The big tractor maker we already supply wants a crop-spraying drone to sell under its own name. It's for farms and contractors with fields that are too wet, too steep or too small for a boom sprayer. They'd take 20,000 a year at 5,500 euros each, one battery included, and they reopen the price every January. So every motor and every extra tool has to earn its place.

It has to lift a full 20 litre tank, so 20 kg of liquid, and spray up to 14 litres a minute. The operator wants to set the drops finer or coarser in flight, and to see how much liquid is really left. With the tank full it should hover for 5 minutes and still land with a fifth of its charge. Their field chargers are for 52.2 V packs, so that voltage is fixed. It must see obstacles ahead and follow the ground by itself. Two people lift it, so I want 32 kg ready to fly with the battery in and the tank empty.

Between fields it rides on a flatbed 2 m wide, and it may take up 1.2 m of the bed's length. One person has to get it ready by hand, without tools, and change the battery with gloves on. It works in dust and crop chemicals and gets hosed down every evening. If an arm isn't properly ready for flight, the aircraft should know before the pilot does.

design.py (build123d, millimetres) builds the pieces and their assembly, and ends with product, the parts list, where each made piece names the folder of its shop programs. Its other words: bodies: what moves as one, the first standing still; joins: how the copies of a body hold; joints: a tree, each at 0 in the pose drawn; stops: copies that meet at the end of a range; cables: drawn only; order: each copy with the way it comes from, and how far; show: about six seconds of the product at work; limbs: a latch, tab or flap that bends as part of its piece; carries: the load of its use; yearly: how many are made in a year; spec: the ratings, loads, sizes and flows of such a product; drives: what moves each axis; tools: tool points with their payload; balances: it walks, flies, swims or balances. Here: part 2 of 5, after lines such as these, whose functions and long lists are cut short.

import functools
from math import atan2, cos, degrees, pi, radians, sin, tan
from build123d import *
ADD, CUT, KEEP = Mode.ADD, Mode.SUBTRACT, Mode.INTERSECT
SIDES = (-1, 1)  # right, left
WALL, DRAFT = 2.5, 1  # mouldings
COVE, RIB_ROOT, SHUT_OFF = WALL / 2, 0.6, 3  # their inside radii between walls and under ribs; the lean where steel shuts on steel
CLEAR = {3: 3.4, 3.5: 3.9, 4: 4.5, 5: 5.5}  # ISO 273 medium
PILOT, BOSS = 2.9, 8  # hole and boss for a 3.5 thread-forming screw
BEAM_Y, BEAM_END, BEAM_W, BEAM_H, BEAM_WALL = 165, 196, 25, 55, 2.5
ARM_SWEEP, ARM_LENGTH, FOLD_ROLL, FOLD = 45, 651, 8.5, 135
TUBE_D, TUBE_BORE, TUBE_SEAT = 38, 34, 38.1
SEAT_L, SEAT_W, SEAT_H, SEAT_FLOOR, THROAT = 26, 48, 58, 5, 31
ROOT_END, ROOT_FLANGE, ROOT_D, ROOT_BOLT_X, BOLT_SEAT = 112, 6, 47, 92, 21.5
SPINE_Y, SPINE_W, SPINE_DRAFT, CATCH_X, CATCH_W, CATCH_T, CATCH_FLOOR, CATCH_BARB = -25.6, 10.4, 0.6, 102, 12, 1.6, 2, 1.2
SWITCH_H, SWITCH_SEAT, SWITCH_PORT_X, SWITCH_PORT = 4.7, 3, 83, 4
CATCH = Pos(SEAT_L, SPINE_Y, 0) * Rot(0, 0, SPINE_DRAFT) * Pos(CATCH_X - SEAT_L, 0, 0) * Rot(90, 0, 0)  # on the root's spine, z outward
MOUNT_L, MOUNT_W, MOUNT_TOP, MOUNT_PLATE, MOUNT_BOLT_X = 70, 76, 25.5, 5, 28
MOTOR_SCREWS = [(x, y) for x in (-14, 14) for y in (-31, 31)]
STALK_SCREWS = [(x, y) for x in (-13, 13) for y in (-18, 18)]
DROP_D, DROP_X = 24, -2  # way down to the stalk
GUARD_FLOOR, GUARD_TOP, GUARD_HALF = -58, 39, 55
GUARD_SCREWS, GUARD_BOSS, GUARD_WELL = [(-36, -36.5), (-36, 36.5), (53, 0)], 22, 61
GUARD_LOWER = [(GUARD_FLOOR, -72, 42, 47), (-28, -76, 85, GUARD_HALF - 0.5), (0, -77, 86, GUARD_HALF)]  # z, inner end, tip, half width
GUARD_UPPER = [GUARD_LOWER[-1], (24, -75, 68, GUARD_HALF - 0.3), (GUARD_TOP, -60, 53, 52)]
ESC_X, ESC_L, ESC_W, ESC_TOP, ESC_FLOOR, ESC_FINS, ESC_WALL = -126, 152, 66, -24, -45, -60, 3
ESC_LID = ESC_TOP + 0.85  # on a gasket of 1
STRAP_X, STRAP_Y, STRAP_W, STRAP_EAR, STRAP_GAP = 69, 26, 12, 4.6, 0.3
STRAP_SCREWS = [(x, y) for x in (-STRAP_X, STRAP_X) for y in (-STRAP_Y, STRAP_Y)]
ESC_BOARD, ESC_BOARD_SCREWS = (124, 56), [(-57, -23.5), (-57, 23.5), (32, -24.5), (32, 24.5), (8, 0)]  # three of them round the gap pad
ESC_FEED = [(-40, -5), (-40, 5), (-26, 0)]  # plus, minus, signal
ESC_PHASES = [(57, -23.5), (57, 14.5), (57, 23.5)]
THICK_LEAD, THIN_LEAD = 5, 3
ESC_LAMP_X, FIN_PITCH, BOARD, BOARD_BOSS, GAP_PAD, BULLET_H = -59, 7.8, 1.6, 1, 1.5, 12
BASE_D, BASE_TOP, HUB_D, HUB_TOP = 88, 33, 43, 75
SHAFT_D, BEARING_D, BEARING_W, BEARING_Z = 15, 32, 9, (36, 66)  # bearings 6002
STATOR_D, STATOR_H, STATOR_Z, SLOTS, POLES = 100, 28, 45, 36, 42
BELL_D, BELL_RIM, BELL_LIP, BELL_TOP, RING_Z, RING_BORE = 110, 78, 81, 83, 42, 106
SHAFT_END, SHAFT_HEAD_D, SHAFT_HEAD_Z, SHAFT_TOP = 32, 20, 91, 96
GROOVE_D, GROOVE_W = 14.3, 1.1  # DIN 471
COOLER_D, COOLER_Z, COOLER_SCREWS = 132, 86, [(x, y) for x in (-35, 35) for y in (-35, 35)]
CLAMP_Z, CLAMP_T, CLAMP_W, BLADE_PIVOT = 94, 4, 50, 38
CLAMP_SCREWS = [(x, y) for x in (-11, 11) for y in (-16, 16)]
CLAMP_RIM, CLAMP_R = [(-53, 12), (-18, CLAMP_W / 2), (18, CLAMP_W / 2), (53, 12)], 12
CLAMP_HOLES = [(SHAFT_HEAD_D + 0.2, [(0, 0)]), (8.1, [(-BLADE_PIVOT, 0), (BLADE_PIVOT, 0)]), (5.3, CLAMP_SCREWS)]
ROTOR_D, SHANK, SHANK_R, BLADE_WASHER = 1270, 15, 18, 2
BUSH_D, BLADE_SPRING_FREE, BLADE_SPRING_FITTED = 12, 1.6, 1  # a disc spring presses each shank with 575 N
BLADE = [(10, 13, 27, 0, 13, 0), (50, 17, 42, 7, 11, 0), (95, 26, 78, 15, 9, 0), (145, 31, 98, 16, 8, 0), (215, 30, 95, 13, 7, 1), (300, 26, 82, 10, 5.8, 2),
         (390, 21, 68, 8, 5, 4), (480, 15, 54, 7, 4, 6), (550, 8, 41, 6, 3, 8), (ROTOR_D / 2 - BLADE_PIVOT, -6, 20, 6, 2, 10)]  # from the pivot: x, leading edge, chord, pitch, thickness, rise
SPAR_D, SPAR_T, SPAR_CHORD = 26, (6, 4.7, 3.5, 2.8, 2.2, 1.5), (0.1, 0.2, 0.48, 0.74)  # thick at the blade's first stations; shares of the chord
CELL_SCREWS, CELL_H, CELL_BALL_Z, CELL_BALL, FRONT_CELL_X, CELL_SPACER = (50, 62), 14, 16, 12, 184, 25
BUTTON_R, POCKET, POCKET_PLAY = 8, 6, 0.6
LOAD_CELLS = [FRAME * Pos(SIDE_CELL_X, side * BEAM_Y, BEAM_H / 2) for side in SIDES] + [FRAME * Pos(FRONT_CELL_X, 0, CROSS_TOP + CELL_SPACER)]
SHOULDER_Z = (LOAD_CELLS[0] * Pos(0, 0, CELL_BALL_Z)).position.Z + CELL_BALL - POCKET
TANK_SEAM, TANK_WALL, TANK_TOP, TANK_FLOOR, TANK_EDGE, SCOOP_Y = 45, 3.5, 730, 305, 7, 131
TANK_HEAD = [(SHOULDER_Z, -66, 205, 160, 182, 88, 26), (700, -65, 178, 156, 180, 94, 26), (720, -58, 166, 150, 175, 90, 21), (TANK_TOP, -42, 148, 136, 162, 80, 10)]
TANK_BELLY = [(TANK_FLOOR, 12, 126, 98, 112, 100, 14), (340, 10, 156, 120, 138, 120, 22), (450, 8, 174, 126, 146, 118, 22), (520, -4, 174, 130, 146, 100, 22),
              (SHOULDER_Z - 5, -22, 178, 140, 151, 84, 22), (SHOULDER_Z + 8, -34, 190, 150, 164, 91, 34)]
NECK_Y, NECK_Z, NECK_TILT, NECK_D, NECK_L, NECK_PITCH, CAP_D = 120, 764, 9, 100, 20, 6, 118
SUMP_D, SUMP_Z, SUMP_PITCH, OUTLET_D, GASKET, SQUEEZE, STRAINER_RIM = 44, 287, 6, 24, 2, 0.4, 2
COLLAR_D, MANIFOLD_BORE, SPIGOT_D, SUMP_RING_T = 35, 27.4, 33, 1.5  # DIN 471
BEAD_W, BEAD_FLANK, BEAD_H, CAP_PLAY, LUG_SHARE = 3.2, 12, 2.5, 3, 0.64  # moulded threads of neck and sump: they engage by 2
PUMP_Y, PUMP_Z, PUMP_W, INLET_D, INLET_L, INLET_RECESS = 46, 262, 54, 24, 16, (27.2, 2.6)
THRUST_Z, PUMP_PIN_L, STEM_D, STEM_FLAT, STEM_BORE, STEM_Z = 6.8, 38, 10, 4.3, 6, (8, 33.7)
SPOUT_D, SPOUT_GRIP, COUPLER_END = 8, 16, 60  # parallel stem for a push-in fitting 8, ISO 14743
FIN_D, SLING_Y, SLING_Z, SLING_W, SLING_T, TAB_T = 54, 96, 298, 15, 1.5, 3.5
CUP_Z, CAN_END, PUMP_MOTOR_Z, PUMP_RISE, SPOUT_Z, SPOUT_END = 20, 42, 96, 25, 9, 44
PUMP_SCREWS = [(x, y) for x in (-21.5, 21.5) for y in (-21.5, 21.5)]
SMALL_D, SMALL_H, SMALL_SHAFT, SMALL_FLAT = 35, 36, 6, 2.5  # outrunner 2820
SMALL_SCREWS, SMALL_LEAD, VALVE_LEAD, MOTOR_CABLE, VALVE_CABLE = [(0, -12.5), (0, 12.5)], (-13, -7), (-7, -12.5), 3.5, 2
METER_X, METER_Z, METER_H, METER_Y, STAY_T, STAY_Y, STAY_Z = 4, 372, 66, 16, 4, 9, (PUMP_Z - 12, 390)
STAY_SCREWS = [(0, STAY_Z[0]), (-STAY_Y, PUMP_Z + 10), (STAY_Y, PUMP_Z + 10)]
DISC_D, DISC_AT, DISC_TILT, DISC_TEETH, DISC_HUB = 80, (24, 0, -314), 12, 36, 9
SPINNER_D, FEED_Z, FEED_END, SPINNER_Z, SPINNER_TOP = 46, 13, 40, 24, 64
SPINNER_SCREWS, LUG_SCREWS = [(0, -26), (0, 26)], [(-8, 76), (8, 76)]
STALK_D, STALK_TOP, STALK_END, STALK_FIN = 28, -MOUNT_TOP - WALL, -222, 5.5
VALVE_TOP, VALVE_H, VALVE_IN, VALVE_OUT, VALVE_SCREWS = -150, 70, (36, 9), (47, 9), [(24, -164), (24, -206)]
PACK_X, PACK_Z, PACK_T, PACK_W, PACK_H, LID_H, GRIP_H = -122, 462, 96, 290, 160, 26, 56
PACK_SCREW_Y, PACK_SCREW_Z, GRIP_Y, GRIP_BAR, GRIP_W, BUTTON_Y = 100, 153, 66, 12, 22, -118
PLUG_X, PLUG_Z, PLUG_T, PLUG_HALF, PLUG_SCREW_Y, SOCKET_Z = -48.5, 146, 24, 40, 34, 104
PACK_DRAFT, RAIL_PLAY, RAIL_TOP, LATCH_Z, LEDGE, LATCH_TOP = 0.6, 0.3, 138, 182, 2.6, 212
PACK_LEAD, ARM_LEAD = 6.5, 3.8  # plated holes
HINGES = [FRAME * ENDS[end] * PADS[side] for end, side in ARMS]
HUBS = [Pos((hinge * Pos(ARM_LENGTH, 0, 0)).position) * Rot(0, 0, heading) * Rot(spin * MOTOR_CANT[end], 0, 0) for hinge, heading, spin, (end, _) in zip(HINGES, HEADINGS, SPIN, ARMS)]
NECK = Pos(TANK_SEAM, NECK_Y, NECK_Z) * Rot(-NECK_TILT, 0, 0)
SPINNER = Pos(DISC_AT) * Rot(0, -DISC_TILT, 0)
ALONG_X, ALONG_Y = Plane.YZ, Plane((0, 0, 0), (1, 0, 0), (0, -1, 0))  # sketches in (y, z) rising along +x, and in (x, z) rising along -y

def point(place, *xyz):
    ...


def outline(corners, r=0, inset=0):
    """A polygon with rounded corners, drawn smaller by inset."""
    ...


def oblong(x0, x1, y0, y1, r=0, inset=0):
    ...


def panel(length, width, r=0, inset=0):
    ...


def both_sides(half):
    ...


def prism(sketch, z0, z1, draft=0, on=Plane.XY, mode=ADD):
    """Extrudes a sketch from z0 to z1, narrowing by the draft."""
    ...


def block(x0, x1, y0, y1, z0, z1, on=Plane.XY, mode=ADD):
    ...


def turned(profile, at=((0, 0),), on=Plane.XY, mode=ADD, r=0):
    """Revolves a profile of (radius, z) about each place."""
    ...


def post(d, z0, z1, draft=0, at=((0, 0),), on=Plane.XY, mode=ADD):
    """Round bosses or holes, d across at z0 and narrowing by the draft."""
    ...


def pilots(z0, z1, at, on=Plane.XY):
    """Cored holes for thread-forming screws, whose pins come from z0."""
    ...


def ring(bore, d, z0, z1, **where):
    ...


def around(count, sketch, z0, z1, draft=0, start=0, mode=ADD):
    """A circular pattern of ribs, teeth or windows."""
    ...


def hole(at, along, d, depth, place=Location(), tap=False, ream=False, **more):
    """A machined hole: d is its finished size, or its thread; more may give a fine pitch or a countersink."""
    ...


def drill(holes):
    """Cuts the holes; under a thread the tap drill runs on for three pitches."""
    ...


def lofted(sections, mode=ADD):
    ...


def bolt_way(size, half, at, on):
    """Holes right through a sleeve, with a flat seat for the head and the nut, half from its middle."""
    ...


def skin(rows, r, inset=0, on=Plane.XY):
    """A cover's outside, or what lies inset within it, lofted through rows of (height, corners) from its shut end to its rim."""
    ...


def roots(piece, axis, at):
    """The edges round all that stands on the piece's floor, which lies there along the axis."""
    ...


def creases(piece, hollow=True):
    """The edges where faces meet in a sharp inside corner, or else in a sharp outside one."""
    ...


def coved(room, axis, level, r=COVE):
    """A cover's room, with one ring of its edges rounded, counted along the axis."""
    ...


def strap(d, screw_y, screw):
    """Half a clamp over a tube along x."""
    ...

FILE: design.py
# ---------------------------------------------------------------- arm, controller and guard

def make_arm_tube(k):
    root = HUBS[k].inverse() * HINGES[k]
    with BuildPart() as tube:
        ring(TUBE_BORE, TUBE_D, SEAT_L + ROOT_FLANGE - ARM_LENGTH, MOUNT_L / 2, on=ALONG_X)
        post(5.1, -TUBE_D, TUBE_D, at=[(k * MOUNT_BOLT_X, 0) for k in SIDES], on=ALONG_Y, mode=CUT)
        post(DROP_D, -TUBE_D, 0, at=[(DROP_X, 0)], mode=CUT)
        prism(oblong(ESC_X - 50, ESC_X - 21, -9, 9, 6), -TUBE_D, 0, mode=CUT)  # leads to the controller
        post(5.1, -TUBE_D, TUBE_D, at=[(ROOT_BOLT_X, 0)], on=Plane(root), mode=CUT)
        post(SWITCH_PORT, 0, -12, at=[(SWITCH_PORT_X - CATCH_X, 0)], on=Plane(root * CATCH), mode=CUT)
    return tube.part


MOUNT_HOLES = [*(hole((x, y, MOUNT_TOP), (0, 0, -1), CLEAR[5], MOUNT_PLATE + 2) for x, y in MOTOR_SCREWS),
               *(hole((x, y, -MOUNT_TOP), (0, 0, 1), 4, MOUNT_PLATE + 2, tap=True) for x, y in STALK_SCREWS)]


@functools.cache
def motor_mount_casting():
    with BuildPart() as mount:
        for k in SIDES:
            post(46, 0, k * MOUNT_L / 2, DRAFT, on=ALONG_X)
            prism(oblong(-MOUNT_W / 2, MOUNT_W / 2, MOUNT_TOP - MOUNT_PLATE - 0.5, MOUNT_TOP + 0.6, 1), 0, k * 22, DRAFT, ALONG_X)
            prism(oblong(-23.5, 23.5, -MOUNT_TOP - 0.6, MOUNT_PLATE - MOUNT_TOP, 1), 0, k * 19, DRAFT, ALONG_X)
            prism(oblong(-14.6, 14.6, 0, 21.5), 0, k * 22, DRAFT, ALONG_X)  # necks under the plates
            prism(oblong(-14.6, 14.6, -21.5, 0), 0, k * 19, DRAFT, ALONG_X)
        for k in SIDES:
            post(TUBE_SEAT - 0.4, k * MOUNT_L / 2, 0, 0.6, on=ALONG_X, mode=CUT)
        bolt_way(5, BOLT_SEAT, [(k * MOUNT_BOLT_X, 0) for k in SIDES], ALONG_Y)
    return mount.part


def make_motor_mount():
    r, end = TUBE_SEAT / 2, MOUNT_L / 2
    with BuildPart() as mount:
        add(motor_mount_casting())
        block(-50, 50, -50, 50, -MOUNT_TOP, MOUNT_TOP, mode=KEEP)
        turned([(0, -end), (r + 0.5, -end), (r, 0.5 - end), (r, end), (0, end)], on=ALONG_X, mode=CUT)
        post(DROP_D, -MOUNT_TOP, -12, at=[(DROP_X, 0)], mode=CUT)
        post(10, 10, MOUNT_TOP - MOUNT_PLATE, at=MOTOR_SCREWS, mode=CUT)
        drill(MOUNT_HOLES)
    return mount.part


@functools.cache
def guard_body(upper, inset=0):
    def plan(inner, tip, half):
        return both_sides([(inner, half - 13), (-42, half), (8, half), (8 + 0.66 * (tip - 8), 0.74 * half), (tip, 0.26 * half)])
    return skin([(z, plan(*row)) for z, *row in (GUARD_UPPER[::-1] if upper else GUARD_LOWER)], 16, inset)


def guard_room(upper=False):
    room = guard_body(upper, WALL)
    return coved(room, Axis.Z, -1) if upper else coved(coved(room, Axis.Z, 2), Axis.Z, 0)


def guard_wells(grown):
    """Wells in the lower guard: one that bears on the motor mount, and three for the screws."""
    with BuildPart() as wells:
        post(GUARD_WELL + 2 * grown, GUARD_FLOOR, STALK_TOP + grown, 2)
        fillet(wells.edges().group_by(Axis.Z)[-1], COVE + grown)
        post(9 + 1.6 * grown, GUARD_FLOOR, GUARD_BOSS - WALL + grown, 0.6, GUARD_SCREWS)
    return wells.part


def controller_notch():
    with BuildPart() as notch:
        prism(oblong(-100, -44.5, -ESC_W / 2 - 3, ESC_W / 2 + 3), 1, ESC_FLOOR - ESC_WALL - 0.5, SHUT_OFF)
    return notch.part


def bolt_window():
    """On the guard's seam, over the inner bolt of the motor mount."""
    with BuildPart() as window:
        for k in SIDES:
            post(12, k * (GUARD_HALF - 6), k * (GUARD_HALF + 2), at=[(-MOUNT_BOLT_X, 0)], on=ALONG_Y)
    return window.part


def make_lower_guard():
    with BuildPart() as guard:
        add(guard_body(False))
        add(guard_room(), mode=CUT)
        add(guard_wells(WALL) & (guard_body(False, WALL / 2) + guard_body(True)))
        fillet(roots(guard, Axis.Z, GUARD_FLOOR + WALL).sort_by(SortBy.LENGTH)[-1], COVE)
        fillet(creases(guard.part).group_by(Axis.Z)[0], RIB_ROOT)
        add(guard_wells(0), mode=CUT)
        add([controller_notch(), bolt_window()], mode=CUT)
        post(DROP_D + 2, -30, 0, at=[(DROP_X, 0)], mode=CUT)
        post(CLEAR[4], -30, -20, at=STALK_SCREWS, mode=CUT)
        post(CLEAR[3.5], 0, GUARD_BOSS, at=GUARD_SCREWS, mode=CUT)
    return guard.part


def make_upper_guard():
    with BuildPart() as bosses:
        post(BOSS + 0.4, GUARD_TOP, GUARD_BOSS, DRAFT, GUARD_SCREWS)
    with BuildPart() as guard:
        add(guard_body(True))
        add(guard_room(True) - bosses.part, mode=CUT)
        fillet(roots(guard, Axis.Z, GUARD_TOP - WALL), RIB_ROOT)
        pilots(GUARD_BOSS, GUARD_BOSS + 11.2, GUARD_SCREWS)
        post(BASE_D + 2, GUARD_TOP - 4, GUARD_TOP + 1, mode=CUT)
        post(TUBE_D + 1, -90, -60, on=ALONG_X, mode=CUT)
        add(bolt_window(), mode=CUT)
    return guard.part


CASE_HOLES = [*(hole((x, y, ESC_TOP), (0, 0, -1), 4, 10, tap=True) for x, y in STRAP_SCREWS), *(hole((x, y, ESC_FLOOR + BOARD_BOSS), (0, 0, -1), 3, 7.5, tap=True) for x, y in ESC_BOARD_SCREWS)]


@functools.cache
def controller_case_casting():
    under = ESC_FLOOR - ESC_WALL
    with BuildPart() as case:
        prism(panel(ESC_L, ESC_W, 7), ESC_TOP, under, 1.2)
        prism(panel(ESC_L, ESC_W, 7, ESC_WALL), ESC_TOP, ESC_FLOOR, 2, mode=CUT)
        for x, y in STRAP_SCREWS:  # corner bosses
            corner = [(-4.7, 5.5), (-4.7, -2), (-2, -4.7), (5.5, -4.7), (5.5, 2.5), (2.5, 5.5)]
            prism(outline([(x + u * x / STRAP_X, y + v * y / STRAP_Y) for u, v in corner]), ESC_FLOOR, ESC_TOP, 1.2)
        for x, y in both_sides([(x, ESC_W / 2 + 1) for x in range(-40, 21, 20)]):  # sunk panels in the flanks
            prism(oblong(x - 8.5, x + 8.5, y - 2.5, y + 2.5, 1), under - 0.5, ESC_TOP - 8, 1.5, mode=CUT)
        post(5, under, ESC_FLOOR + 5, 3, STRAP_SCREWS, mode=CUT)
        post(3.1, ESC_TOP, ESC_TOP - 10, 1.5, STRAP_SCREWS, mode=CUT)
        for x, y in (ESC_FEED[1], ESC_PHASES[2]):  # room under the soldered leads
            prism(oblong(x - 4.5, x + 4.5, -y - 4, y + 4, 3), ESC_FLOOR, ESC_FLOOR - 1.4, 10, mode=CUT)
        post(7.2, ESC_FLOOR - 1.5, ESC_FLOOR + BOARD_BOSS, 5, ESC_BOARD_SCREWS)
        for x, y in ESC_BOARD_SCREWS:  # each boss is in line with a gap between two fins
            gap = FIN_PITCH * round(y / FIN_PITCH)
            prism(oblong(x - 3.5, x + 3.5, gap - 4.4, gap + 4.4, 1), under, ESC_FINS + 3, 2)
        for k in range(8):
            y = FIN_PITCH * (k - 3.5)
            prism(oblong(-44, 48, y - 1.3, y + 1.3, 1), under, ESC_FINS, 2)  # fin
        prism(oblong(ESC_LAMP_X - 5, ESC_LAMP_X + 5, -12, 12, 3), ESC_FLOOR + 1, under - 1, 3, mode=CUT)
    return case.part


def make_controller_case():
    with BuildPart() as case:
        add(controller_case_casting())
        drill(CASE_HOLES)
    return case.part


SEAL_WINDOW = both_sides([(3.5 - ESC_L / 2, 17), (-60, 20), (-58, ESC_W / 2 - 3.5), (58, ESC_W / 2 - 3.5), (62, 26), (62, 20), (ESC_L / 2 - 3.5, 17)])


def make_controller_gasket():
    with BuildPart() as gasket:
        with BuildSketch():
            add(panel(ESC_L, ESC_W, 7))
            add(outline(SEAL_WINDOW), mode=CUT)
            with Locations(*STRAP_SCREWS):
                Circle(CLEAR[4] / 2, mode=CUT)
        extrude(amount=1)
    return gasket.part


def make_controller_lid():
    with BuildPart() as lid:
        prism(panel(ESC_L, ESC_W, 7), ESC_LID, ESC_LID + WALL, 3)
        post(10, ESC_LID, -STRAP_GAP, DRAFT, STRAP_SCREWS)
        for x in (-STRAP_X, STRAP_X):
            prism(oblong(x - 1.8, x + 1.8, -STRAP_Y, STRAP_Y), ESC_LID, -6, DRAFT)  # cradle
        prism(oblong(-54, -17, -12, 12, 6), ESC_LID, -13, DRAFT)  # collar round the leads
        prism(oblong(-54, -17, -12, 12, 6, 2), -12, ESC_LID + WALL, DRAFT, mode=CUT)
        post(TUBE_D, -ESC_L, ESC_L, on=ALONG_X, mode=CUT)
        post(CLEAR[4] + 0.4, 0, ESC_LID - 1, 0.55, STRAP_SCREWS, mode=CUT)
        post(THICK_LEAD + 2, ESC_LID - 1, -20, at=ESC_FEED[:2] + ESC_PHASES, mode=CUT)
        post(THIN_LEAD + 2, ESC_LID - 1, -20, at=ESC_FEED[2:], mode=CUT)
    return lid.part


def make_lead_seal(d, foot=1):
    r = d / 2
    with BuildPart() as seal:  # its wall of 1.2 is squeezed to 1
        turned([(r, -foot), (r + 1.7, -foot), (r + 1.7, 0), (r + 1.2, 0), (r + 1.2, WALL), (r + 1.7, WALL), (r + 1.7, WALL + 1), (r, WALL + 1)])
    return seal.part


def make_controller_strap():
    return strap(TUBE_D, STRAP_Y, 4)


def make_lamp_window():
    under = ESC_FLOOR - ESC_WALL
    with BuildPart() as window:
        prism(oblong(ESC_LAMP_X - 11, ESC_LAMP_X + 11, -18, 18, 6), under, ESC_FINS - 2, 4)
        fillet(window.edges().group_by(Axis.Z)[0], 3)
        prism(oblong(ESC_LAMP_X - 11, ESC_LAMP_X + 11, -18, 18, 6, WALL), under, ESC_FINS + 0.5, 4, mode=CUT)
        fillet(creases(window.part), COVE)
    return window.part


def make_gap_pad():
    with BuildPart() as pad:
        block(14, 52, -20.5, 20.5, ESC_FLOOR, ESC_FLOOR + GAP_PAD)  # the board squeezes it by a third
    return pad.part


def make_phase_socket():
    with BuildPart() as socket:
        turned([(0, -BOARD), (ARM_LEAD / 2 - 0.05, -BOARD), (ARM_LEAD / 2 - 0.05, 0), (3.2, 0), (3.2, BULLET_H), (2.5, BULLET_H), (2.5, 1.5), (0, 1.5)])
    return socket.part


def bare_board(size, *holes):
    with BuildPart() as board:
        with BuildSketch():
            RectangleRounded(*size, 3)
            for d, places in holes:
                with Locations(*places):
                    Circle(d / 2, mode=CUT)
        extrude(amount=BOARD)
    return board.part


def make_controller_board():
    return bare_board(ESC_BOARD, (3.2, ESC_BOARD_SCREWS), (ARM_LEAD, ESC_FEED[:2] + ESC_PHASES))


# ---------------------------------------------------------------- lift motor and rotor

BASE_HOLES = [hole((x, y, MOUNT_TOP), (0, 0, 1), 5, BASE_TOP - MOUNT_TOP + 2, tap=True) for x, y in MOTOR_SCREWS]
BEARING_SEAT, HUB_SEAT = BEARING_D - 0.02, HUB_D - 0.04  # N7 for the bearings; room for the stator's glue
BASE_WAIST = (BEARING_Z[0] + BEARING_W, BEARING_Z[1])  # the shoulders between the bearings


@functools.cache
def stator_base_casting():
    foot, top, (low, high) = MOUNT_TOP - 0.5, HUB_TOP + 0.5, BASE_WAIST
    with BuildPart() as base:
        turned([(15.7, foot), (BASE_D / 2 + 0.5, foot), (BASE_D / 2 + 0.3, foot + 4), (25.5, foot + 4), (23.6, foot + 6), (23.2, STATOR_Z + 0.4), (22.2, STATOR_Z + 0.4), (21.8, top),
                (15.7, top), (15.4, high + 0.4), (14.2, high + 0.4), (13.9, low - 0.4), (15.3, low - 0.4)])
        post(11, foot, BASE_TOP, 3, MOTOR_SCREWS)
        prism(oblong(-60, -27, -50, 50), foot + 6, foot - 1, 3, mode=CUT)  # the phase leads rise here
    return base.part


def make_stator_base():
    r, (low, high) = BEARING_SEAT / 2, BASE_WAIST
    with BuildPart() as base:
        add(stator_base_casting())
        turned([(r + 0.5, MOUNT_TOP), (BASE_D / 2, MOUNT_TOP), (BASE_D / 2, STATOR_Z), (HUB_SEAT / 2, STATOR_Z), (HUB_SEAT / 2, HUB_TOP - 0.5), (HUB_SEAT / 2 - 0.5, HUB_TOP), (r + 0.5, HUB_TOP), (r, HUB_TOP - 0.5),
                (r, high), (10, high), (10, low), (r, low), (r, MOUNT_TOP + 0.5)], mode=KEEP)
        drill(BASE_HOLES)
    return base.part


def make_stator_stack():
    with BuildPart() as stack:
        with BuildSketch(Plane.XY.offset(STATOR_Z)):
            Circle(STATOR_D / 2)
            Circle(HUB_D / 2, mode=CUT)
            with PolarLocations(45, SLOTS):
                Rectangle(12, 3.6, mode=CUT)
            with PolarLocations(29.5, 9):
                Circle(5, mode=CUT)
        extrude(amount=STATOR_H)
    return stack.part


def make_stator_winding():
    with BuildPart() as winding:
        ring(77, 96, STATOR_Z - 4, STATOR_Z)
        ring(77, 96, STATOR_Z + STATOR_H, STATOR_Z + STATOR_H + 4)
        around(SLOTS, oblong(39.2, 47.5, -1.6, 1.6), STATOR_Z, STATOR_Z + STATOR_H)
    return winding.part


def make_magnet_ring():
    with BuildPart() as rotor:
        ring(RING_BORE, BELL_D, RING_Z, BELL_LIP)
        around(POLES, oblong(STATOR_D / 2 + 0.5, RING_BORE / 2 + 0.5, -3, 3), STATOR_Z, STATOR_Z + STATOR_H)
    return rotor.part


BELL_HOLES = [*(hole((x, y, CLAMP_Z), (0, 0, -1), 5, 16, tap=True) for x, y in CLAMP_SCREWS), *(hole((x, y, BELL_TOP), (0, 0, -1), 3, 7, tap=True) for x, y in COOLER_SCREWS)]
BELL_BORE, BELL_SPIGOT = SHAFT_D - 0.04, RING_BORE - 0.04  # pressed on the shaft; glued in the magnet ring


@functools.cache
def bell_casting():
    with BuildPart() as bell:
        turned([(6.8, HUB_TOP - 0.4), (10, HUB_TOP - 0.4), (10.4, BELL_TOP - 3), (45.6, BELL_TOP - 3), (46, BELL_RIM), (RING_BORE / 2 + 0.3, BELL_RIM), (RING_BORE / 2 + 0.4, BELL_LIP - 0.4),
                (BELL_D / 2 + 0.4, BELL_LIP - 0.4), (BELL_D / 2 + 0.3, BELL_TOP), (12.4, BELL_TOP), (12, SHAFT_HEAD_Z), (7.2, SHAFT_HEAD_Z)])
        post(9.2, BELL_TOP, CLAMP_Z + 0.4, 1.5, CLAMP_SCREWS)
        around(6, outline([(27, -7), (42, -14), (42, 14), (27, 7)], 4), BELL_TOP + 1, BELL_RIM, 4, mode=CUT)  # air windows
    return bell.part


def make_bell():
    r = BELL_BORE / 2
    with BuildPart() as bell:
        add(bell_casting())
        turned([(r, HUB_TOP), (BELL_SPIGOT / 2, HUB_TOP), (BELL_SPIGOT / 2, BELL_LIP), (BELL_D / 2, BELL_LIP), (BELL_D / 2, CLAMP_Z), (r, CLAMP_Z)], mode=KEEP)
        drill(BELL_HOLES)
    return bell.part


def make_motor_shaft():
    r, head, seat = SHAFT_D / 2, SHAFT_HEAD_D / 2, BEARING_Z[0]
    with BuildPart() as shaft:
        turned([(0, SHAFT_END), (r - 0.8, SHAFT_END), (r, SHAFT_END + 0.8), (r, SHAFT_HEAD_Z), (head, SHAFT_HEAD_Z), (head, SHAFT_TOP - 0.8), (head - 0.8, SHAFT_TOP), (0, SHAFT_TOP)])
        ring(GROOVE_D, SHAFT_HEAD_D, seat - GROOVE_W, seat, mode=CUT)
    return shaft.part


def make_end_cap():
    with BuildPart() as cap:
        post(BEARING_D, MOUNT_TOP + 0.5, MOUNT_TOP + 5.5)
        post(BEARING_D - 4, MOUNT_TOP + 2, MOUNT_TOP + 6, mode=CUT)
    return cap.part


def make_circlip():
    with BuildPart() as clip:
        ring(GROOVE_D, 19, BEARING_Z[0] - 1, BEARING_Z[0])
        block(0, 12, -1, 1, 0, 50, mode=CUT)
    return clip.part


def make_cooling_cover():
    with BuildPart() as cover:
        turned([(45.8, COOLER_Z), (COOLER_D / 2, COOLER_Z), (COOLER_D / 2 - 0.6, COOLER_Z + 2), (46, COOLER_Z + 2)])
        around(24, oblong(47, 62, -0.8, 0.8), COOLER_Z, BELL_TOP, 2, 7.5)  # vanes that draw air through the windings
        post(6.6, COOLER_Z, BELL_TOP, 2, COOLER_SCREWS)
        post(CLEAR[3], BELL_TOP, COOLER_Z + 2, at=COOLER_SCREWS, mode=CUT)
    return cover.part


def make_clamp_plate():
    with BuildPart() as plate:
        with BuildSketch():
            add(outline(both_sides(CLAMP_RIM), CLAMP_R))
            for d, places in CLAMP_HOLES:
                with Locations(*places):
                    Circle(d / 2, mode=CUT)
        extrude(amount=CLAMP_T)
    return plate.part


def camber(station, t):
    """The point of a blade section's middle line at this share of its chord."""
    x, lead, chord, pitch, _, rise = station
    y = lead - t * chord
    return Vector(x, y, rise + y * tan(radians(pitch)) + 0.12 * chord * t * (1 - t) * (pitch > 0))


def aerofoil(station):
    """A cambered NACA four-digit section across the blade, its leading edge toward +y."""
    def spot(t, face):
        half = 5 * station[4] * (0.2969 * t ** 0.5 - 0.126 * t - 0.3516 * t ** 2 + 0.2843 * t ** 3 - 0.1036 * t ** 4) + 0.5 * t
        return camber(station, t) + Vector(0, 0, face * half)
    steps = (1, 0.75, 0.5, 0.28, 0.12, 0.03)
    spots = [spot(t, 1) for t in steps] + [spot(0, 0)] + [spot(t, -1) for t in reversed(steps)]
    return Face(Wire([Edge.make_spline(spots, parameters=list(range(len(spots)))), Edge.make_line(spots[-1], spots[0])]))


@functools.cache
def wing():
    with BuildPart() as body:
        loft([aerofoil(station) for station in BLADE])
    return body.part


@functools.cache
def with_shank(limb, d, thick):
    with BuildPart() as blade:
        for up in SIDES:
            post(d, 0, up * thick / 2, 2)
        add(limb)
        for up in SIDES:
            post(BUSH_D + 0.35, up * SHANK / 2, 0, 0.55, mode=CUT)
    return blade.part


def other_hand(piece):
    with BuildPart() as mirrored:
        mirror(piece, Plane.XZ)
    return mirrored.part


def make_ccw_spar():
    """The blade's first shot. It fills the thick root, so that the second has an even wall."""
    nose, front, rear, tail = SPAR_CHORD
    upper = [(nose + 0.01, 0.3), (front, 0.5), (rear, 0.5), (tail - 0.01, 0.3)]
    rim = [(nose, 0), *upper, (tail, 0), *((t, -up) for t, up in reversed(upper))]
    with BuildPart() as limb:
        lofted([Face(Wire.make_polygon([camber(station, t) + Vector(0, 0, up * thick) for t, up in rim])) for station, thick in zip(BLADE, SPAR_T)])
    return with_shank(limb.part, SPAR_D, SPAR_T[0] + 0.2)


def whole_blade():
    """Solid from shank to tip. Its lift would twist it off at 3600 rpm, 1.5 times the peak, at which it pulls with 4.5 kN: 17 MPa in the neck."""
    return with_shank(wing(), 2 * SHANK_R, SHANK)


def gated_spar():
    with BuildPart() as spar:
        add(make_ccw_spar())
        post(3, 1 - SPAR_D / 2, -0.2 - SPAR_D / 2, on=ALONG_X)  # the stub of its gate
    return spar.part


def make_ccw_blade():
    with BuildPart() as blade:
        add(whole_blade())
        add(gated_spar(), mode=CUT)
    return blade.part


def make_cw_spar():
    return other_hand(make_ccw_spar())


def make_cw_blade():
    return other_hand(make_ccw_blade())


# ---------------------------------------------------------------- tank and pumps

def tank_stage(rows, inset):
    """One of the tank's three stages, its lower edge rounded; inset is measured square to each wall."""
    plans = [[Vector(c) for c in both_sides([(rear, a), (TANK_SEAM, b), (front, c)])] for _, rear, front, a, b, c, _ in rows]

    def outward(k, e):
        return Vector(0, 0, 1).cross(plans[k][e] - plans[k][e - 1]).normalized()

    def lean(k, e):
        """How far wall e leans inward above row k."""
        if not 0 <= k < len(rows) - 1:
            return radians(-90 if k < 0 else 90)
        return atan2((plans[k][e] + plans[k][e - 1] - plans[k + 1][e] - plans[k + 1][e - 1]).dot(outward(k, e)) / 2, rows[k + 1][0] - rows[k][0])

    def section(k):
        under, over = (sum(lean(j, e) for e in range(6)) / 6 for j in (k - 1, k))
        drop, walls = inset * sin((over + under) / 2) / cos((over - under) / 2), [j for j in (k - 1, k) if 0 <= j < len(rows) - 1]
        steps = [sum((inset - drop * sin(lean(j, e))) / cos(lean(j, e)) for j in walls) / len(walls) for e in range(6)]
        corners = []
        for e in range(6):
            a, b = outward(k, e - 1), outward(k, e)
            corners.append(plans[k][e - 1] - Vector(0, 0, 1).cross(a * steps[e] - b * steps[e - 1]) / a.cross(b).Z)
        return Pos(0, 0, rows[k][0] - drop) * outline([(c.X, c.Y) for c in corners], rows[k][-1] - sum(steps) / 6)

    with BuildPart() as stage:
        lofted([section(k) for k in range(len(rows))])
        fillet(stage.edges().group_by(Axis.Z)[0], TANK_EDGE - inset)
    return stage.part


def bead(r, height, pitch, z, turns):
    """A moulded right-hand thread that stands off a wall at radius r and rises from z."""
    sunk = -0.3 if height > 0 else 0.3
    root, tip = (BEAD_W / 2 + rise * tan(radians(BEAD_FLANK)) for rise in (0.3, -abs(height)))
    with BuildPart() as thread:
        with BuildLine():
            Helix(pitch, pitch * turns, r, (0, 0, z))
        with BuildSketch(Plane.XZ):
            add(outline([(r + sunk, z - root), (r + 0.98 * height, z - tip), (r + height, z), (r + 0.98 * height, z + tip), (r + sunk, z + root)]))
        sweep(is_frenet=True)
    return Rot(0, 0, BEAD_START) * thread.part


def lug_windows(r, pitch, z, count, top):
    """Windows inside a wall at radius r, from a cap's top to the middle of each lug of its thread."""
    def sector(rise):
        grown = rise * tan(radians(SHUT_OFF))
        with BuildSketch() as shape:
            Circle(r + 0.3 + rise * tan(radians(DRAFT)))
            Circle(r - BEAD_H - grown, mode=CUT)
            add(outline([(0, 0), *both_sides([(2 * r, 2 * r * tan(radians(180 * LUG_SHARE / count)))])], 0, -0.2 - grown), mode=KEEP)
        return shape.sketch

    with BuildPart() as windows:
        for turn in ((k + 0.5) / count for k in range(count)):
            middle = z + pitch * turn
            toward = 1 if top > middle else -1
            with BuildPart(mode=Mode.PRIVATE) as one:
                lofted([Pos(0, 0, top + toward) * sector(abs(top - middle) + 3), Pos(0, 0, middle - 2 * toward) * sector(0)])
                split(bisect_by=Plane((r, 0, middle), z_dir=Vector(0, -pitch, 2 * pi * r) * toward), keep=Keep.TOP)
            add(Rot(0, 0, BEAD_START + 360 * turn) * one.part)
    return windows.part


def lugged_thread(r, pitch, z, count, top):
    """One turn of an inside thread, in so many lugs, each in line with a window"""
    add(lug_windows(r, pitch, z, count, top), mode=CUT)
    for turn in ((k + (1 - LUG_SHARE) / 2) / count for k in range(count)):
        add(Rot(0, 0, 360 * turn) * bead(r + 0.3, -BEAD_H - 0.3, pitch, z + pitch * turn, LUG_SHARE / count))


NECK_THREAD, SUMP_THREAD, BEAD_START = -12, SUMP_Z + 2.2, 80
BEAD_STEP = BEAD_W - (CAP_PLAY + 0.3) * tan(radians(BEAD_FLANK)) + 0.1  # from a thread to its mate, with play at the flank


def button_pocket(cell, grown):
    """Over a load cell's button, open the way that the mould's half leaves. The three hold the tank in its place all round."""
    x, y, _ = point(cell, 0, 0, CELL_BALL_Z)
    away, outward = (200 if x > TANK_SEAM else -200), 40 * round(y / BEAM_Y)

    def plan(z):
        r = BUTTON_R + POCKET_PLAY + 1.1 * grown + 0.4 * (POCKET - z)
        return Pos(x + away / 2, y + outward / 2, SHOULDER_Z + z) * panel(abs(away) + 2 * r, abs(outward) + 2 * r, r - 2)

    with BuildPart() as pocket:
        lofted([plan(-1 - grown), plan(POCKET + grown)])
        if grown:
            fillet(pocket.edges().group_by(Axis.Z)[-1], grown)
    return pocket.part

@functools.cache
def tank_body(inset=0):
    """The tank's outside or its room, about the mouth of its neck."""
    r, sump, knee = NECK_D / 2 - inset, SUMP_D / 2 - inset, 0.41 * inset
    with BuildPart() as neck:
        turned([(0, -NECK_L - 40 - knee), (r + 40, -NECK_L - 40 - knee), (r - 2, 2 - NECK_L - knee), (0, 2 - NECK_L - knee)], on=Plane(NECK))
    with BuildPart() as body:
        add([tank_stage(rows, inset) for rows in (TANK_HEAD, TANK_BELLY)])
        for side in SIDES:  # a scoop stiffens each flank
            lofted([ALONG_Y.offset(side * y) * outline([(66, 376), (146, 394), (146, 452), (66, 470)], 8, -grown) for y, grown in ((SCOOP_Y - inset, knee), (SCOOP_Y + 20, 20 + inset + knee))], CUT)
        for cell in LOAD_CELLS:
            add(button_pocket(cell, inset), mode=CUT)
        add(neck.part & tank_stage([(z, *TANK_HEAD[2][1:]) for z in (680, 790)], inset + 2))
        post(2 * r, -40, inset, on=Plane(NECK))
        turned([(0, TANK_FLOOR + 5), (sump + 8 - knee, TANK_FLOOR + 5), (sump, TANK_FLOOR - 3 + knee), (sump, SUMP_Z + inset), (0, SUMP_Z + inset)], [(TANK_SEAM, 0)])
        if not inset:
            for side in SIDES:  # pinched tabs carry the pumps
                prism(oblong(side * SLING_Y - 9, side * SLING_Y + 9, SLING_Z - 7, TANK_FLOOR + 3, 2), TANK_SEAM - TAB_T / 2, TANK_SEAM + TAB_T / 2, on=ALONG_X)
            add([NECK * bead(r, BEAD_H, NECK_PITCH, NECK_THREAD, 1.55), Pos(TANK_SEAM, 0, 0) * bead(sump, BEAD_H, SUMP_PITCH, SUMP_THREAD, 1.3)])
    return body.part.transform_shape(Matrix(NECK.inverse().wrapped.Transformation()))


SLING_BOLTS = [(side * SLING_Y, SLING_Z) for side in SIDES]
TANK_HOLES = [hole((TANK_SEAM, 0, SUMP_Z), (0, 0, 1), OUTLET_D, 6, NECK.inverse()), *(hole((TANK_SEAM + TAB_T / 2, y, z), (-1, 0, 0), CLEAR[4], TAB_T + 1, NECK.inverse()) for y, z in SLING_BOLTS)]


def make_tank():
    with BuildPart() as tank:
        add(tank_body())
        add(tank_body(TANK_WALL), mode=CUT)
        drill(TANK_HOLES)
    return tank.part


DOME, VENT_D = 15, 3.5
CAP_SEAL, CAP_COLLAR, SUMP_SEAL = (91.4, NECK_D - 1), 92.4, (OUTLET_D + 6, SUMP_D)
STRAINER_Z = GASKET - SQUEEZE  # its rim lies on the neck between two gaskets
CAP_LAND = STRAINER_RIM + 2 * STRAINER_Z
CAP_TOP = CAP_LAND + 3
CAP_THREAD = (NECK_D / 2 + CAP_PLAY, NECK_PITCH, NECK_THREAD - BEAD_STEP, 6, CAP_TOP)


def make_filler_cap():
    r, low, top, collar = NECK_D / 2 + CAP_PLAY, 2 - NECK_L, CAP_TOP, CAP_COLLAR / 2
    with BuildPart() as cap:
        turned([(r + 0.25, low), (CAP_D / 2, low), (CAP_D / 2 - 0.2, low + WALL), (r + 3.4, low + WALL), (r + 3, top - 1), (r + 2, top), (24, top), (21, DOME), (1.5, DOME), (1.5, DOME - WALL), (19, DOME - WALL),
                (22, CAP_LAND), (collar - 2, CAP_LAND), (collar - 1.8, CAP_LAND - 1.5), (collar - 0.05, CAP_LAND - 1.5), (collar, CAP_LAND), (r, CAP_LAND)])  # the gasket is stretched over the collar
        with PolarLocations(6.5, 6):
            Cylinder(VENT_D / 2, 3 * DOME, mode=CUT)  # air for what the pumps draw
        around(12, oblong(r + 1, CAP_D / 2 - 0.5, -1.6, 1.6), low + WALL, 4, DRAFT)  # grips
        lugged_thread(*CAP_THREAD)
    return cap.part


def make_vent_valve():
    with BuildPart() as valve:
        turned([(0, -WALL - 1.6), (10, -WALL - 0.6), (10, -WALL), (1.5, -WALL), (1.5, 0), (2.1, 0), (0.8, 2), (0, 2)])
    return valve.part


def make_cap_gasket():
    return make_washer(*CAP_SEAL, GASKET)


def make_sump_gasket():
    return make_washer(*SUMP_SEAL, GASKET)


def make_strainer():
    r, rim = CAP_COLLAR / 2, CAP_SEAL[1] / 2
    with BuildPart() as basket:
        turned([(0, -70), (35, -70), (r - 0.1, -8), (r, 0), (rim - 0.1, 0), (rim, STRAINER_RIM), (r - 1.4, STRAINER_RIM), (r - 1.6, -8), (33.6, -68.5), (0, -68.5)])
        around(30, oblong(17, 31, -0.6, 0.6), -71, -68, mode=CUT)
    return basket.part


def make_outlet_filter():
    r, rim, skirt = OUTLET_D / 2 - 0.5, SUMP_SEAL[0] / 2 - 0.2, MANIFOLD_BORE / 2 + 0.02  # the skirt grips in the manifold
    with BuildPart() as hat:
        turned([(r - 1, 0), (skirt - 1, 0), (skirt - 1, -3), (skirt - 0.04, -3), (skirt, 0), (rim, 0), (rim, 1.5), (r, 1.5), (r - 1, 22), (0, 22), (0, 21), (r - 2, 21)])
        around(4, oblong(6, r + 1, -5.5, 5.5), 5, 20, mode=CUT)
    return hat.part


SUMP_SEAT = SUMP_Z - PUMP_Z - GASKET + SQUEEZE
COLLAR_Z, NUT_TOP = SUMP_SEAT - WALL, TANK_FLOOR - PUMP_Z - 3
NUT_FLOOR, NUT_WALL = COLLAR_Z - SUMP_RING_T, 3.4
NUT_THREAD = (SUMP_D / 2 + CAP_PLAY, SUMP_PITCH, SUMP_THREAD + BEAD_STEP - PUMP_Z, 4, NUT_FLOOR - NUT_WALL)


def make_manifold():
    r, collar = SPIGOT_D / 2, COLLAR_D / 2
    with BuildPart() as manifold:
        turned([(0, -21), (6, -21), (12, -20), (r, -15.5), (r, COLLAR_Z), (collar, COLLAR_Z), (collar, SUMP_SEAT), (0, SUMP_SEAT)])
        post(INLET_D + 6, -PUMP_Y, PUMP_Y, on=ALONG_Y)
        for k in SIDES:
            post(INLET_D + 9, k * PUMP_Y, k * (PUMP_Y - 5), on=ALONG_Y)
        bosses = [(y, z - PUMP_Z) for y, z in STAY_SCREWS]
        post(BOSS, 0, METER_X - TANK_SEAM, 0.6, bosses, ALONG_X)
        turned([(0, -18.2), (6, -18.2), (10.6, -17.4), (13.2, -14.6), (MANIFOLD_BORE / 2, SUMP_SEAT), (0, SUMP_SEAT)], mode=CUT)
        for k in SIDES:
            post(INLET_D + 0.2, k * PUMP_Y, 0, 0.6, on=ALONG_Y, mode=CUT)
            post(INLET_RECESS[0], k * PUMP_Y, k * (PUMP_Y - INLET_RECESS[1]), DRAFT, on=ALONG_Y, mode=CUT)  # an O-ring seals the pump's spigot at any angle
        pilots(METER_X - TANK_SEAM, -17, bosses, ALONG_X)
    return manifold.part


def make_sump_nut():
    r, low = SUMP_D / 2 + CAP_PLAY, NUT_FLOOR - NUT_WALL
    with BuildPart() as nut:
        turned([(COLLAR_D / 2 + 0.3, low), (r + NUT_WALL, low), (r + NUT_WALL + 0.4, NUT_TOP), (r + 0.2, NUT_TOP), (r, NUT_FLOOR), (COLLAR_D / 2 + 0.4, NUT_FLOOR)])
        around(8, oblong(r + 2, r + 6, -1.4, 1.4, 0.8), NUT_TOP, low + 1, DRAFT)  # grips
        lugged_thread(*NUT_THREAD)
    return nut.part


def make_sump_ring():
    with BuildPart() as clip:
        ring(SPIGOT_D, 41, NUT_FLOOR, COLLAR_Z)
        block(0, 24, -2, 2, 0, 30, mode=CUT)
    return clip.part


def make_pump_casing():
    with BuildPart() as casing:
        turned([(0, -INLET_L), (INLET_D / 2 - 0.17, -INLET_L), (INLET_D / 2, 0), (23.5, 0), (24, CUP_Z - 1), (0, CUP_Z - 1)])
        prism(panel(PUMP_W, PUMP_W, 6), CUP_Z, CUP_Z - 4, 2)
        fillet(roots(casing, Axis.Z, CUP_Z - 4), COVE)
        post(BOSS, CUP_Z, CUP_Z - 12, DRAFT, PUMP_SCREWS)
        fillet(creases(casing.part), RIB_ROOT)
        post(SPOUT_D, 15, SPOUT_END, at=[(0, SPOUT_Z)], on=ALONG_X)
        turned([(0, -INLET_L), (8.4, -INLET_L), (8.2, 0), (8.8, 3), (20.7, 3), (21, CUP_Z - 1.55), (23.5, CUP_Z - 1.55), (23.6, CUP_Z), (0, CUP_Z)], mode=CUT)  # with the O-ring's recess
        fillet(casing.edges().filter_by(GeomType.CIRCLE).filter_by_position(Axis.Z, 2.9, 3.1).sort_by(SortBy.RADIUS)[-1], COVE)
        post(7.6, 0, THRUST_Z, DRAFT)  # a spider holds the pin's end and takes the impeller's thrust
        around(3, oblong(3, 9.5, -1.2, 1.2), 0, 2.8, 2)
        post(4.2, THRUST_Z, CAN_END - 2.2 - PUMP_PIN_L, 0.6, mode=CUT)
        post(5.8, SPOUT_END, 15, 0.55, [(0, SPOUT_Z)], ALONG_X, CUT)
        pilots(CUP_Z, CUP_Z - 10.8, PUMP_SCREWS)
    return casing.part


def make_pump_cup():
    with BuildPart() as cup:
        prism(panel(PUMP_W, PUMP_W, 6), CUP_Z, CUP_Z + 3, 2)
        turned([(18.6, CUP_Z - 3), (20.6, CUP_Z - 3), (20.9, CUP_Z), (18.3, CUP_Z)])
        post(25.6, CUP_Z, CAN_END, DRAFT)
        post(22.4, CUP_Z, CAN_END - 2, DRAFT, mode=CUT)
        post(12, CAN_END - 1, CAN_END - 8, 2)  # keeps the magnet on the impeller
        post(3.96, CAN_END - 8, CAN_END - 2, mode=CUT)  # grips the ceramic pin
        post(CLEAR[3.5], CUP_Z, CUP_Z + 3, at=PUMP_SCREWS, mode=CUT)
    return cup.part


IMPELLER_HOLES = [hole((0, 0, STEM_Z[1]), (0, 0, -1), STEM_BORE, STEM_Z[1] - STEM_Z[0] + 1, ream=True)]


def impeller_moulding():
    r, (nose, end) = STEM_D / 2, STEM_Z
    with BuildPart() as impeller:
        turned([(2.4, nose), (4.5, nose), (5, 13.5), (19.4, 13.5), (19.5, 15.5), (r + 0.7, 15.5), (r + 0.6, CUP_Z + 3), (r + 0.05, CUP_Z + 3), (r - 0.06, end), (2.65, end)])
        around(6, oblong(8, 19, -1, 1, 0.6), 13.5, 3.6, DRAFT)
        fillet(roots(impeller, Axis.Z, 13.5) + roots(impeller, Axis.Z, 15.5), RIB_ROOT)
        prism(oblong(STEM_FLAT, 8, -4, 4), CAN_END - 8, CUP_Z + 3, 0.6, mode=CUT)  # the magnet drives by this flat
    return impeller.part


def make_impeller():
    with BuildPart() as impeller:
        add(impeller_moulding())
        drill(IMPELLER_HOLES)
    return impeller.part


def make_inner_magnet():
    with BuildPart() as magnet:
        ring(STEM_D, 20, 0, 10)
        block(STEM_FLAT + 0.12, 6, -3, 3, 0, 10)
    return magnet.part


def make_hose_connector():
    with BuildPart() as connector:
        post(15, SPOUT_END - SPOUT_GRIP, COUPLER_END, at=[(0, SPOUT_Z)], on=ALONG_X)
        chamfer(connector.edges().filter_by(GeomType.CIRCLE), 1)
        post(SPOUT_D, 15, SPOUT_END, at=[(0, SPOUT_Z)], on=ALONG_X, mode=CUT)
        post(7, SPOUT_END, COUPLER_END, at=[(0, SPOUT_Z)], on=ALONG_X, mode=CUT)
    return connector.part


def flatted(d):
    """A shaft or bore with a flat."""
    with BuildSketch() as shape:
        Circle(d / 2)
        add(oblong(SMALL_FLAT + (d - SMALL_SHAFT) / 2, d, -d, d), mode=CUT)
    return shape.sketch


def make_outer_magnet():
    with BuildPart() as carrier:
        turned([(13.5, CUP_Z + 4), (18, CUP_Z + 4), (18, CAN_END + 6), (6, CAN_END + 6), (6, PUMP_MOTOR_Z - SMALL_H), (0, PUMP_MOTOR_Z - SMALL_H), (0, CAN_END + 3), (13.5, CAN_END + 3)])
        prism(flatted(SMALL_SHAFT), CAN_END, PUMP_MOTOR_Z, mode=CUT)
    return carrier.part


def make_pump_housing():
    """The motor's base is screwed to its end, and its fins give the heat to the rotors' wash."""
    start, end = CUP_Z + 3, PUMP_MOTOR_Z + WALL
    with BuildPart() as housing:
        prism(panel(PUMP_W, PUMP_W, 6), start, start + 3, 2)
        post(48, start, end, DRAFT)
        around(12, oblong(20, FIN_D / 2 + (SLING_Y - PUMP_Y - start) * tan(radians(0.6)), -1.7, 1.7, 1), start, PUMP_MOTOR_Z, 0.6, 15)
        post(43, start, PUMP_MOTOR_Z, DRAFT, mode=CUT)
        post(8.6, end, start + 3, 0.6, PUMP_SCREWS, mode=CUT)
        post(CLEAR[3.5] + 0.2, start + 3, start, 2, PUMP_SCREWS, mode=CUT)
        post(CLEAR[3] + 0.2, PUMP_MOTOR_Z, end, 2, SMALL_SCREWS, mode=CUT)
        post(MOTOR_CABLE + 2.1, PUMP_MOTOR_Z, end, 2, [SMALL_LEAD], mode=CUT)
    return housing.part


def make_pump_clip():
    bolt = SLING_Z - PUMP_Z
    with BuildPart() as clip:
        post(FIN_D + 2 * SLING_T, -SLING_W / 2, SLING_W / 2, on=ALONG_Y)
        block(-TAB_T / 2 - SLING_T, TAB_T / 2 + SLING_T, -SLING_W / 2, SLING_W / 2, 0, bolt + 5.5)
        post(FIN_D + SLING_W * tan(radians(0.6)), SLING_W / 2, -SLING_W / 2, 0.6, on=ALONG_Y, mode=CUT)  # the lining follows the fins
        block(-TAB_T / 2, TAB_T / 2, -SLING_W, SLING_W, 0, bolt + 6, mode=CUT)
        post(CLEAR[4], -TAB_T, TAB_T, at=[(0, bolt)], on=ALONG_X, mode=CUT)
    return clip.part


def make_small_stator():
    with BuildPart() as stator:
        post(SMALL_D, 0, 8)  # base with the driver
        post(28, 8, SMALL_H - 4)
        post(3, 0, 7, at=SMALL_SCREWS, mode=CUT)
        post(5.1, 1, SMALL_H, mode=CUT)
        post(9, 0, 1.5, at=[(x, -y) for x, y in (SMALL_LEAD, VALVE_LEAD)], mode=CUT)  # the leads leave here
    return stator.part


def small_bell():
    post(SMALL_D, 8.5, SMALL_H)
    post(28.6, 8, SMALL_H - 3.5, mode=CUT)
    post(5, 1.5, SMALL_H)


def make_pump_rotor():
    with BuildPart() as rotor:
        small_bell()
        prism(flatted(SMALL_SHAFT), SMALL_H, SMALL_H + 14)
    return rotor.part


def make_flow_meter():
    ports = [(-15, k * METER_Y) for k in SIDES]
    with BuildPart() as meter:
        prism(oblong(-30, 0, -32, 32, 4), 0, METER_H)
        post(18, -8, METER_H + 8, at=ports)
        post(7, -8, METER_H + 8, at=ports, mode=CUT)
        post(4, -8, 0, at=[(k * STAY_Y, STAY_Z[1] - METER_Z) for k in SIDES], on=ALONG_X, mode=CUT)
    return meter.part


STAY_L = STAY_Z[1] - STAY_Z[0]
STAY_HOLES = [(y, z - STAY_Z[0]) for y, z in STAY_SCREWS] + [(k * STAY_Y, STAY_L) for k in SIDES]
STAY_RIM = [(-22, -9), (22, -9), (22, STAY_L + 9), (-22, STAY_L + 9)]


def make_meter_stay():
    with BuildPart() as stay:
        with BuildSketch():
            add(outline(STAY_RIM, 5))
            with Locations(*STAY_HOLES):
                Circle(CLEAR[4] / 2, mode=CUT)
        extrude(amount=STAY_T)
    return stay.part


# ---------------------------------------------------------------- atomisers

def hose_window():
    with BuildPart() as window:
        prism(oblong(-9, 11, -130, -78, 7), 77, 3, 2, ALONG_X)
    return window.part


def make_stalk():
    heel, toe = (point(SPINNER, x, 0, SPINNER_TOP + 4) for x in (-17, 19))
    with BuildPart() as stalk:
        turned([(0, STALK_TOP), (28, STALK_TOP), (28, STALK_TOP - 3), (STALK_D / 2 + 2, STALK_TOP - 3.3), (STALK_D / 2 + 1, STALK_TOP - 4.3), (STALK_D / 2 - 0.9, STALK_END), (0, STALK_END)])
        prism(outline([(-9, STALK_END + 8), (heel.X, heel.Z), (toe.X, toe.Z), (32, -214), (32, -156), (8, -134)], 3), -STALK_FIN / 2, STALK_FIN / 2, on=ALONG_Y)
        turned([(0, STALK_TOP), (13.2, STALK_TOP), (12.4, STALK_TOP - 1), (10.5, STALK_END - 1), (0, STALK_END - 1)], mode=CUT)
        post(CLEAR[4], STALK_TOP, STALK_TOP - 4, at=STALK_SCREWS, mode=CUT)
        add(hose_window(), mode=CUT)
        post(CLEAR[4], -3, 3, at=VALVE_SCREWS + [(p.X, p.Z) for p in (point(SPINNER, x, 0, z) for x, z in LUG_SCREWS)], on=ALONG_Y, mode=CUT)
    return stalk.part


def make_valve():
    low, mid = VALVE_TOP - VALVE_H, VALVE_TOP - VALVE_H / 2
    with BuildPart() as valve:
        prism(outline([(15, low - 8), (34, low - 8), (40, low), (55, low), (55, VALVE_TOP - 34), (43, VALVE_TOP), (15, VALVE_TOP)], 3), -30, -STALK_FIN / 2, on=ALONG_Y)
        post(9, low - 6, mid, at=[VALVE_OUT])
        post(9, mid, VALVE_TOP + 6, at=[VALVE_IN])
        post(6, low - 6, mid + 3, at=[VALVE_OUT], mode=CUT)
        post(6, mid - 3, VALVE_TOP + 6, at=[VALVE_IN], mode=CUT)
        block(VALVE_IN[0], VALVE_OUT[0], VALVE_IN[1] - 2.8, VALVE_IN[1] + 2.8, mid - 3, mid + 3, mode=CUT)
        post(4, -10, 0, at=VALVE_SCREWS, on=ALONG_Y, mode=CUT)
    return valve.part


SPINNER_HOLES = [hole((x, y, SPINNER_Z), (0, 0, 1), 3, 8, tap=True) for x, y in SPINNER_SCREWS]


def atomiser_housing_casting():
    """The motor's base is screwed to its top, and its ribs give the heat to the rotor's wash."""
    with BuildPart() as housing:
        post(SPINNER_D, SPINNER_Z, SPINNER_TOP, DRAFT)
        fillet(housing.edges().group_by(Axis.Z)[-1], 2)
        around(12, oblong(20, SPINNER_D / 2 + 2.5, -1.5, 1.5, 1), SPINNER_Z, SPINNER_TOP - 4, DRAFT, 15)
        post(BOSS, SPINNER_Z, SPINNER_Z + 12, DRAFT, SPINNER_SCREWS)
        prism(oblong(-14, 14, SPINNER_TOP - 2, SPINNER_TOP + 19, 2), -STALK_FIN / 2, -1.5 * STALK_FIN, 2, ALONG_Y)
        post(SPINNER_D - 2 * WALL, SPINNER_Z, SPINNER_TOP - WALL, DRAFT, mode=CUT)
        for d, at in ((CLEAR[3] + 0.2, SMALL_SCREWS), (MOTOR_CABLE + 2.1, [SMALL_LEAD]), (VALVE_CABLE + 2.1, [VALVE_LEAD])):
            post(d, SPINNER_TOP - WALL, SPINNER_TOP, 2, at, mode=CUT)
        post(CLEAR[4] + 0.4, -1.5 * STALK_FIN, 0, 2, LUG_SCREWS, ALONG_Y, CUT)
    return housing.part


def make_atomiser_housing():
    with BuildPart() as housing:
        add(atomiser_housing_casting())
        drill(SPINNER_HOLES)
    return housing.part


def make_feed_cover():
    r, under = SPINNER_D / 2, SPINNER_Z - 3
    with BuildPart() as cover:
        turned([(0, 7.5), (11.7, 7.5), (12, under), (r - 2.7, under), (r - 2.4, 9), (r - 0.4, 9), (r, SPINNER_Z), (0, SPINNER_Z)])
        fillet(creases(cover.part), COVE)
        prism(panel(9, 62, 4), SPINNER_Z, under, 2)
        prism(oblong(9, r - 0.6, -4.4, 4.4), SPINNER_Z, FEED_Z, DRAFT)  # web over the spout
        prism(oblong(11, r - 3, -2.2, 2.2, 1), SPINNER_Z, FEED_Z + 5, 2, mode=CUT)
        post(SPOUT_D, 8, FEED_END, at=[(0, FEED_Z)], on=ALONG_X)
        turned([(0, 7), (9.6, 7), (9.3, 17.5), (5, 17.5), (5, 19), (8, 19), (8, SPINNER_Z), (0, SPINNER_Z)], mode=CUT)  # throat, and the seat of a seal 8 x 16 x 5
        post(5.8, FEED_END, 6, 0.55, [(0, FEED_Z)], ALONG_X, CUT)
        post(7.4, 8, under, DRAFT, SPINNER_SCREWS, mode=CUT)
        post(CLEAR[3], under, SPINNER_Z, at=SPINNER_SCREWS, mode=CUT)
    return cover.part


ELBOW_X, ELBOW_TOP = FEED_END + 5, FEED_Z + 20


def make_elbow():
    with BuildPart() as elbow:
        post(13, FEED_END - SPOUT_GRIP, ELBOW_X, at=[(0, FEED_Z)], on=ALONG_X)
        post(15, FEED_Z - 6, ELBOW_TOP, at=[(ELBOW_X, 0)])
        block(20, 60, -9, 9, 0, FEED_Z - 5.5, mode=CUT)
        post(SPOUT_D, 8, FEED_END, at=[(0, FEED_Z)], on=ALONG_X, mode=CUT)
        post(6, FEED_END, ELBOW_X, at=[(0, FEED_Z)], on=ALONG_X, mode=CUT)
        post(7, FEED_Z - 3.5, ELBOW_TOP, at=[(ELBOW_X, 0)], mode=CUT)
    return elbow.part


SPINDLE = SPINNER_TOP - WALL  # from the motor's base to the disc's underside


def make_atomiser_rotor():
    with BuildPart() as rotor:
        small_bell()
        post(8, SMALL_H, SPINDLE - DISC_HUB)
        prism(flatted(SMALL_SHAFT), SPINDLE - DISC_HUB, SPINDLE + 9)
    return rotor.part


def toothed_rim(d):
    """The saw teeth from which the drops leave."""
    return outline([tuple(Vector(d / 2 - 2 * (k % 2), 0).rotate(Axis.Z, k * 180 / DISC_TEETH))[:2] for k in range(2 * DISC_TEETH)])


def make_lower_disc():
    with BuildPart() as disc:
        prism(toothed_rim(DISC_D), 0, 2)
        post(12, 0, DISC_HUB, 3)
        around(6, oblong(14, 32, -0.8, 0.8), 2, 5, 2)  # dividers
        prism(flatted(SMALL_SHAFT + 0.2), DISC_HUB, 0, 0.55, mode=CUT)
    return disc.part


def make_upper_disc():
    with BuildPart() as disc:
        prism(toothed_rim(DISC_D - 6), 4.5, 6.5)
        post(26, 4, 7, mode=CUT)
        around(6, oblong(13.9, 32.1, -0.85, 0.85), 4, 5, mode=CUT)  # grooves for the dividers
    return disc.part


# ---------------------------------------------------------------- battery

PACK_SCREWS = [(k * PACK_SCREW_Y, PACK_SCREW_Z) for k in SIDES]
PLUG_SCREWS = [(k * PLUG_SCREW_Y, PLUG_Z) for k in SIDES]


def case_room():
    with BuildPart() as room:
        prism(panel(PACK_T, PACK_W, 8, WALL), PACK_H, WALL, PACK_DRAFT)
    return coved(room.part, Axis.Z, 0)


def lid_room():
    with BuildPart() as room:
        prism(panel(PACK_T, PACK_W - 3, 8, WALL), PACK_H, PACK_H + LID_H - WALL, 2)
    return coved(room.part, Axis.Z, -1)


def make_battery_case():
    with BuildPart() as case:
        prism(panel(PACK_T, PACK_W, 8), PACK_H, 0, PACK_DRAFT)
        fillet(case.edges().group_by(Axis.Z)[0], 2)
        block(PLUG_X, -PACK_T / 2 + 2, -PLUG_HALF - 2, PLUG_HALF + 2, PLUG_Z - 12, PACK_H)  # seat of the plug
        add(case_room(), mode=CUT)
        post(CLEAR[3], -60, 60, at=PACK_SCREWS, on=ALONG_X, mode=CUT)
        post(CLEAR[4], -60, 0, at=PLUG_SCREWS, on=ALONG_X, mode=CUT)
        prism(oblong(-18, 18, PLUG_Z - 5, PLUG_Z + 7, 4), -60, 0, on=ALONG_X, mode=CUT)
    return case.part


GRIP_SCREWS = [(0, k * GRIP_Y) for k in SIDES]
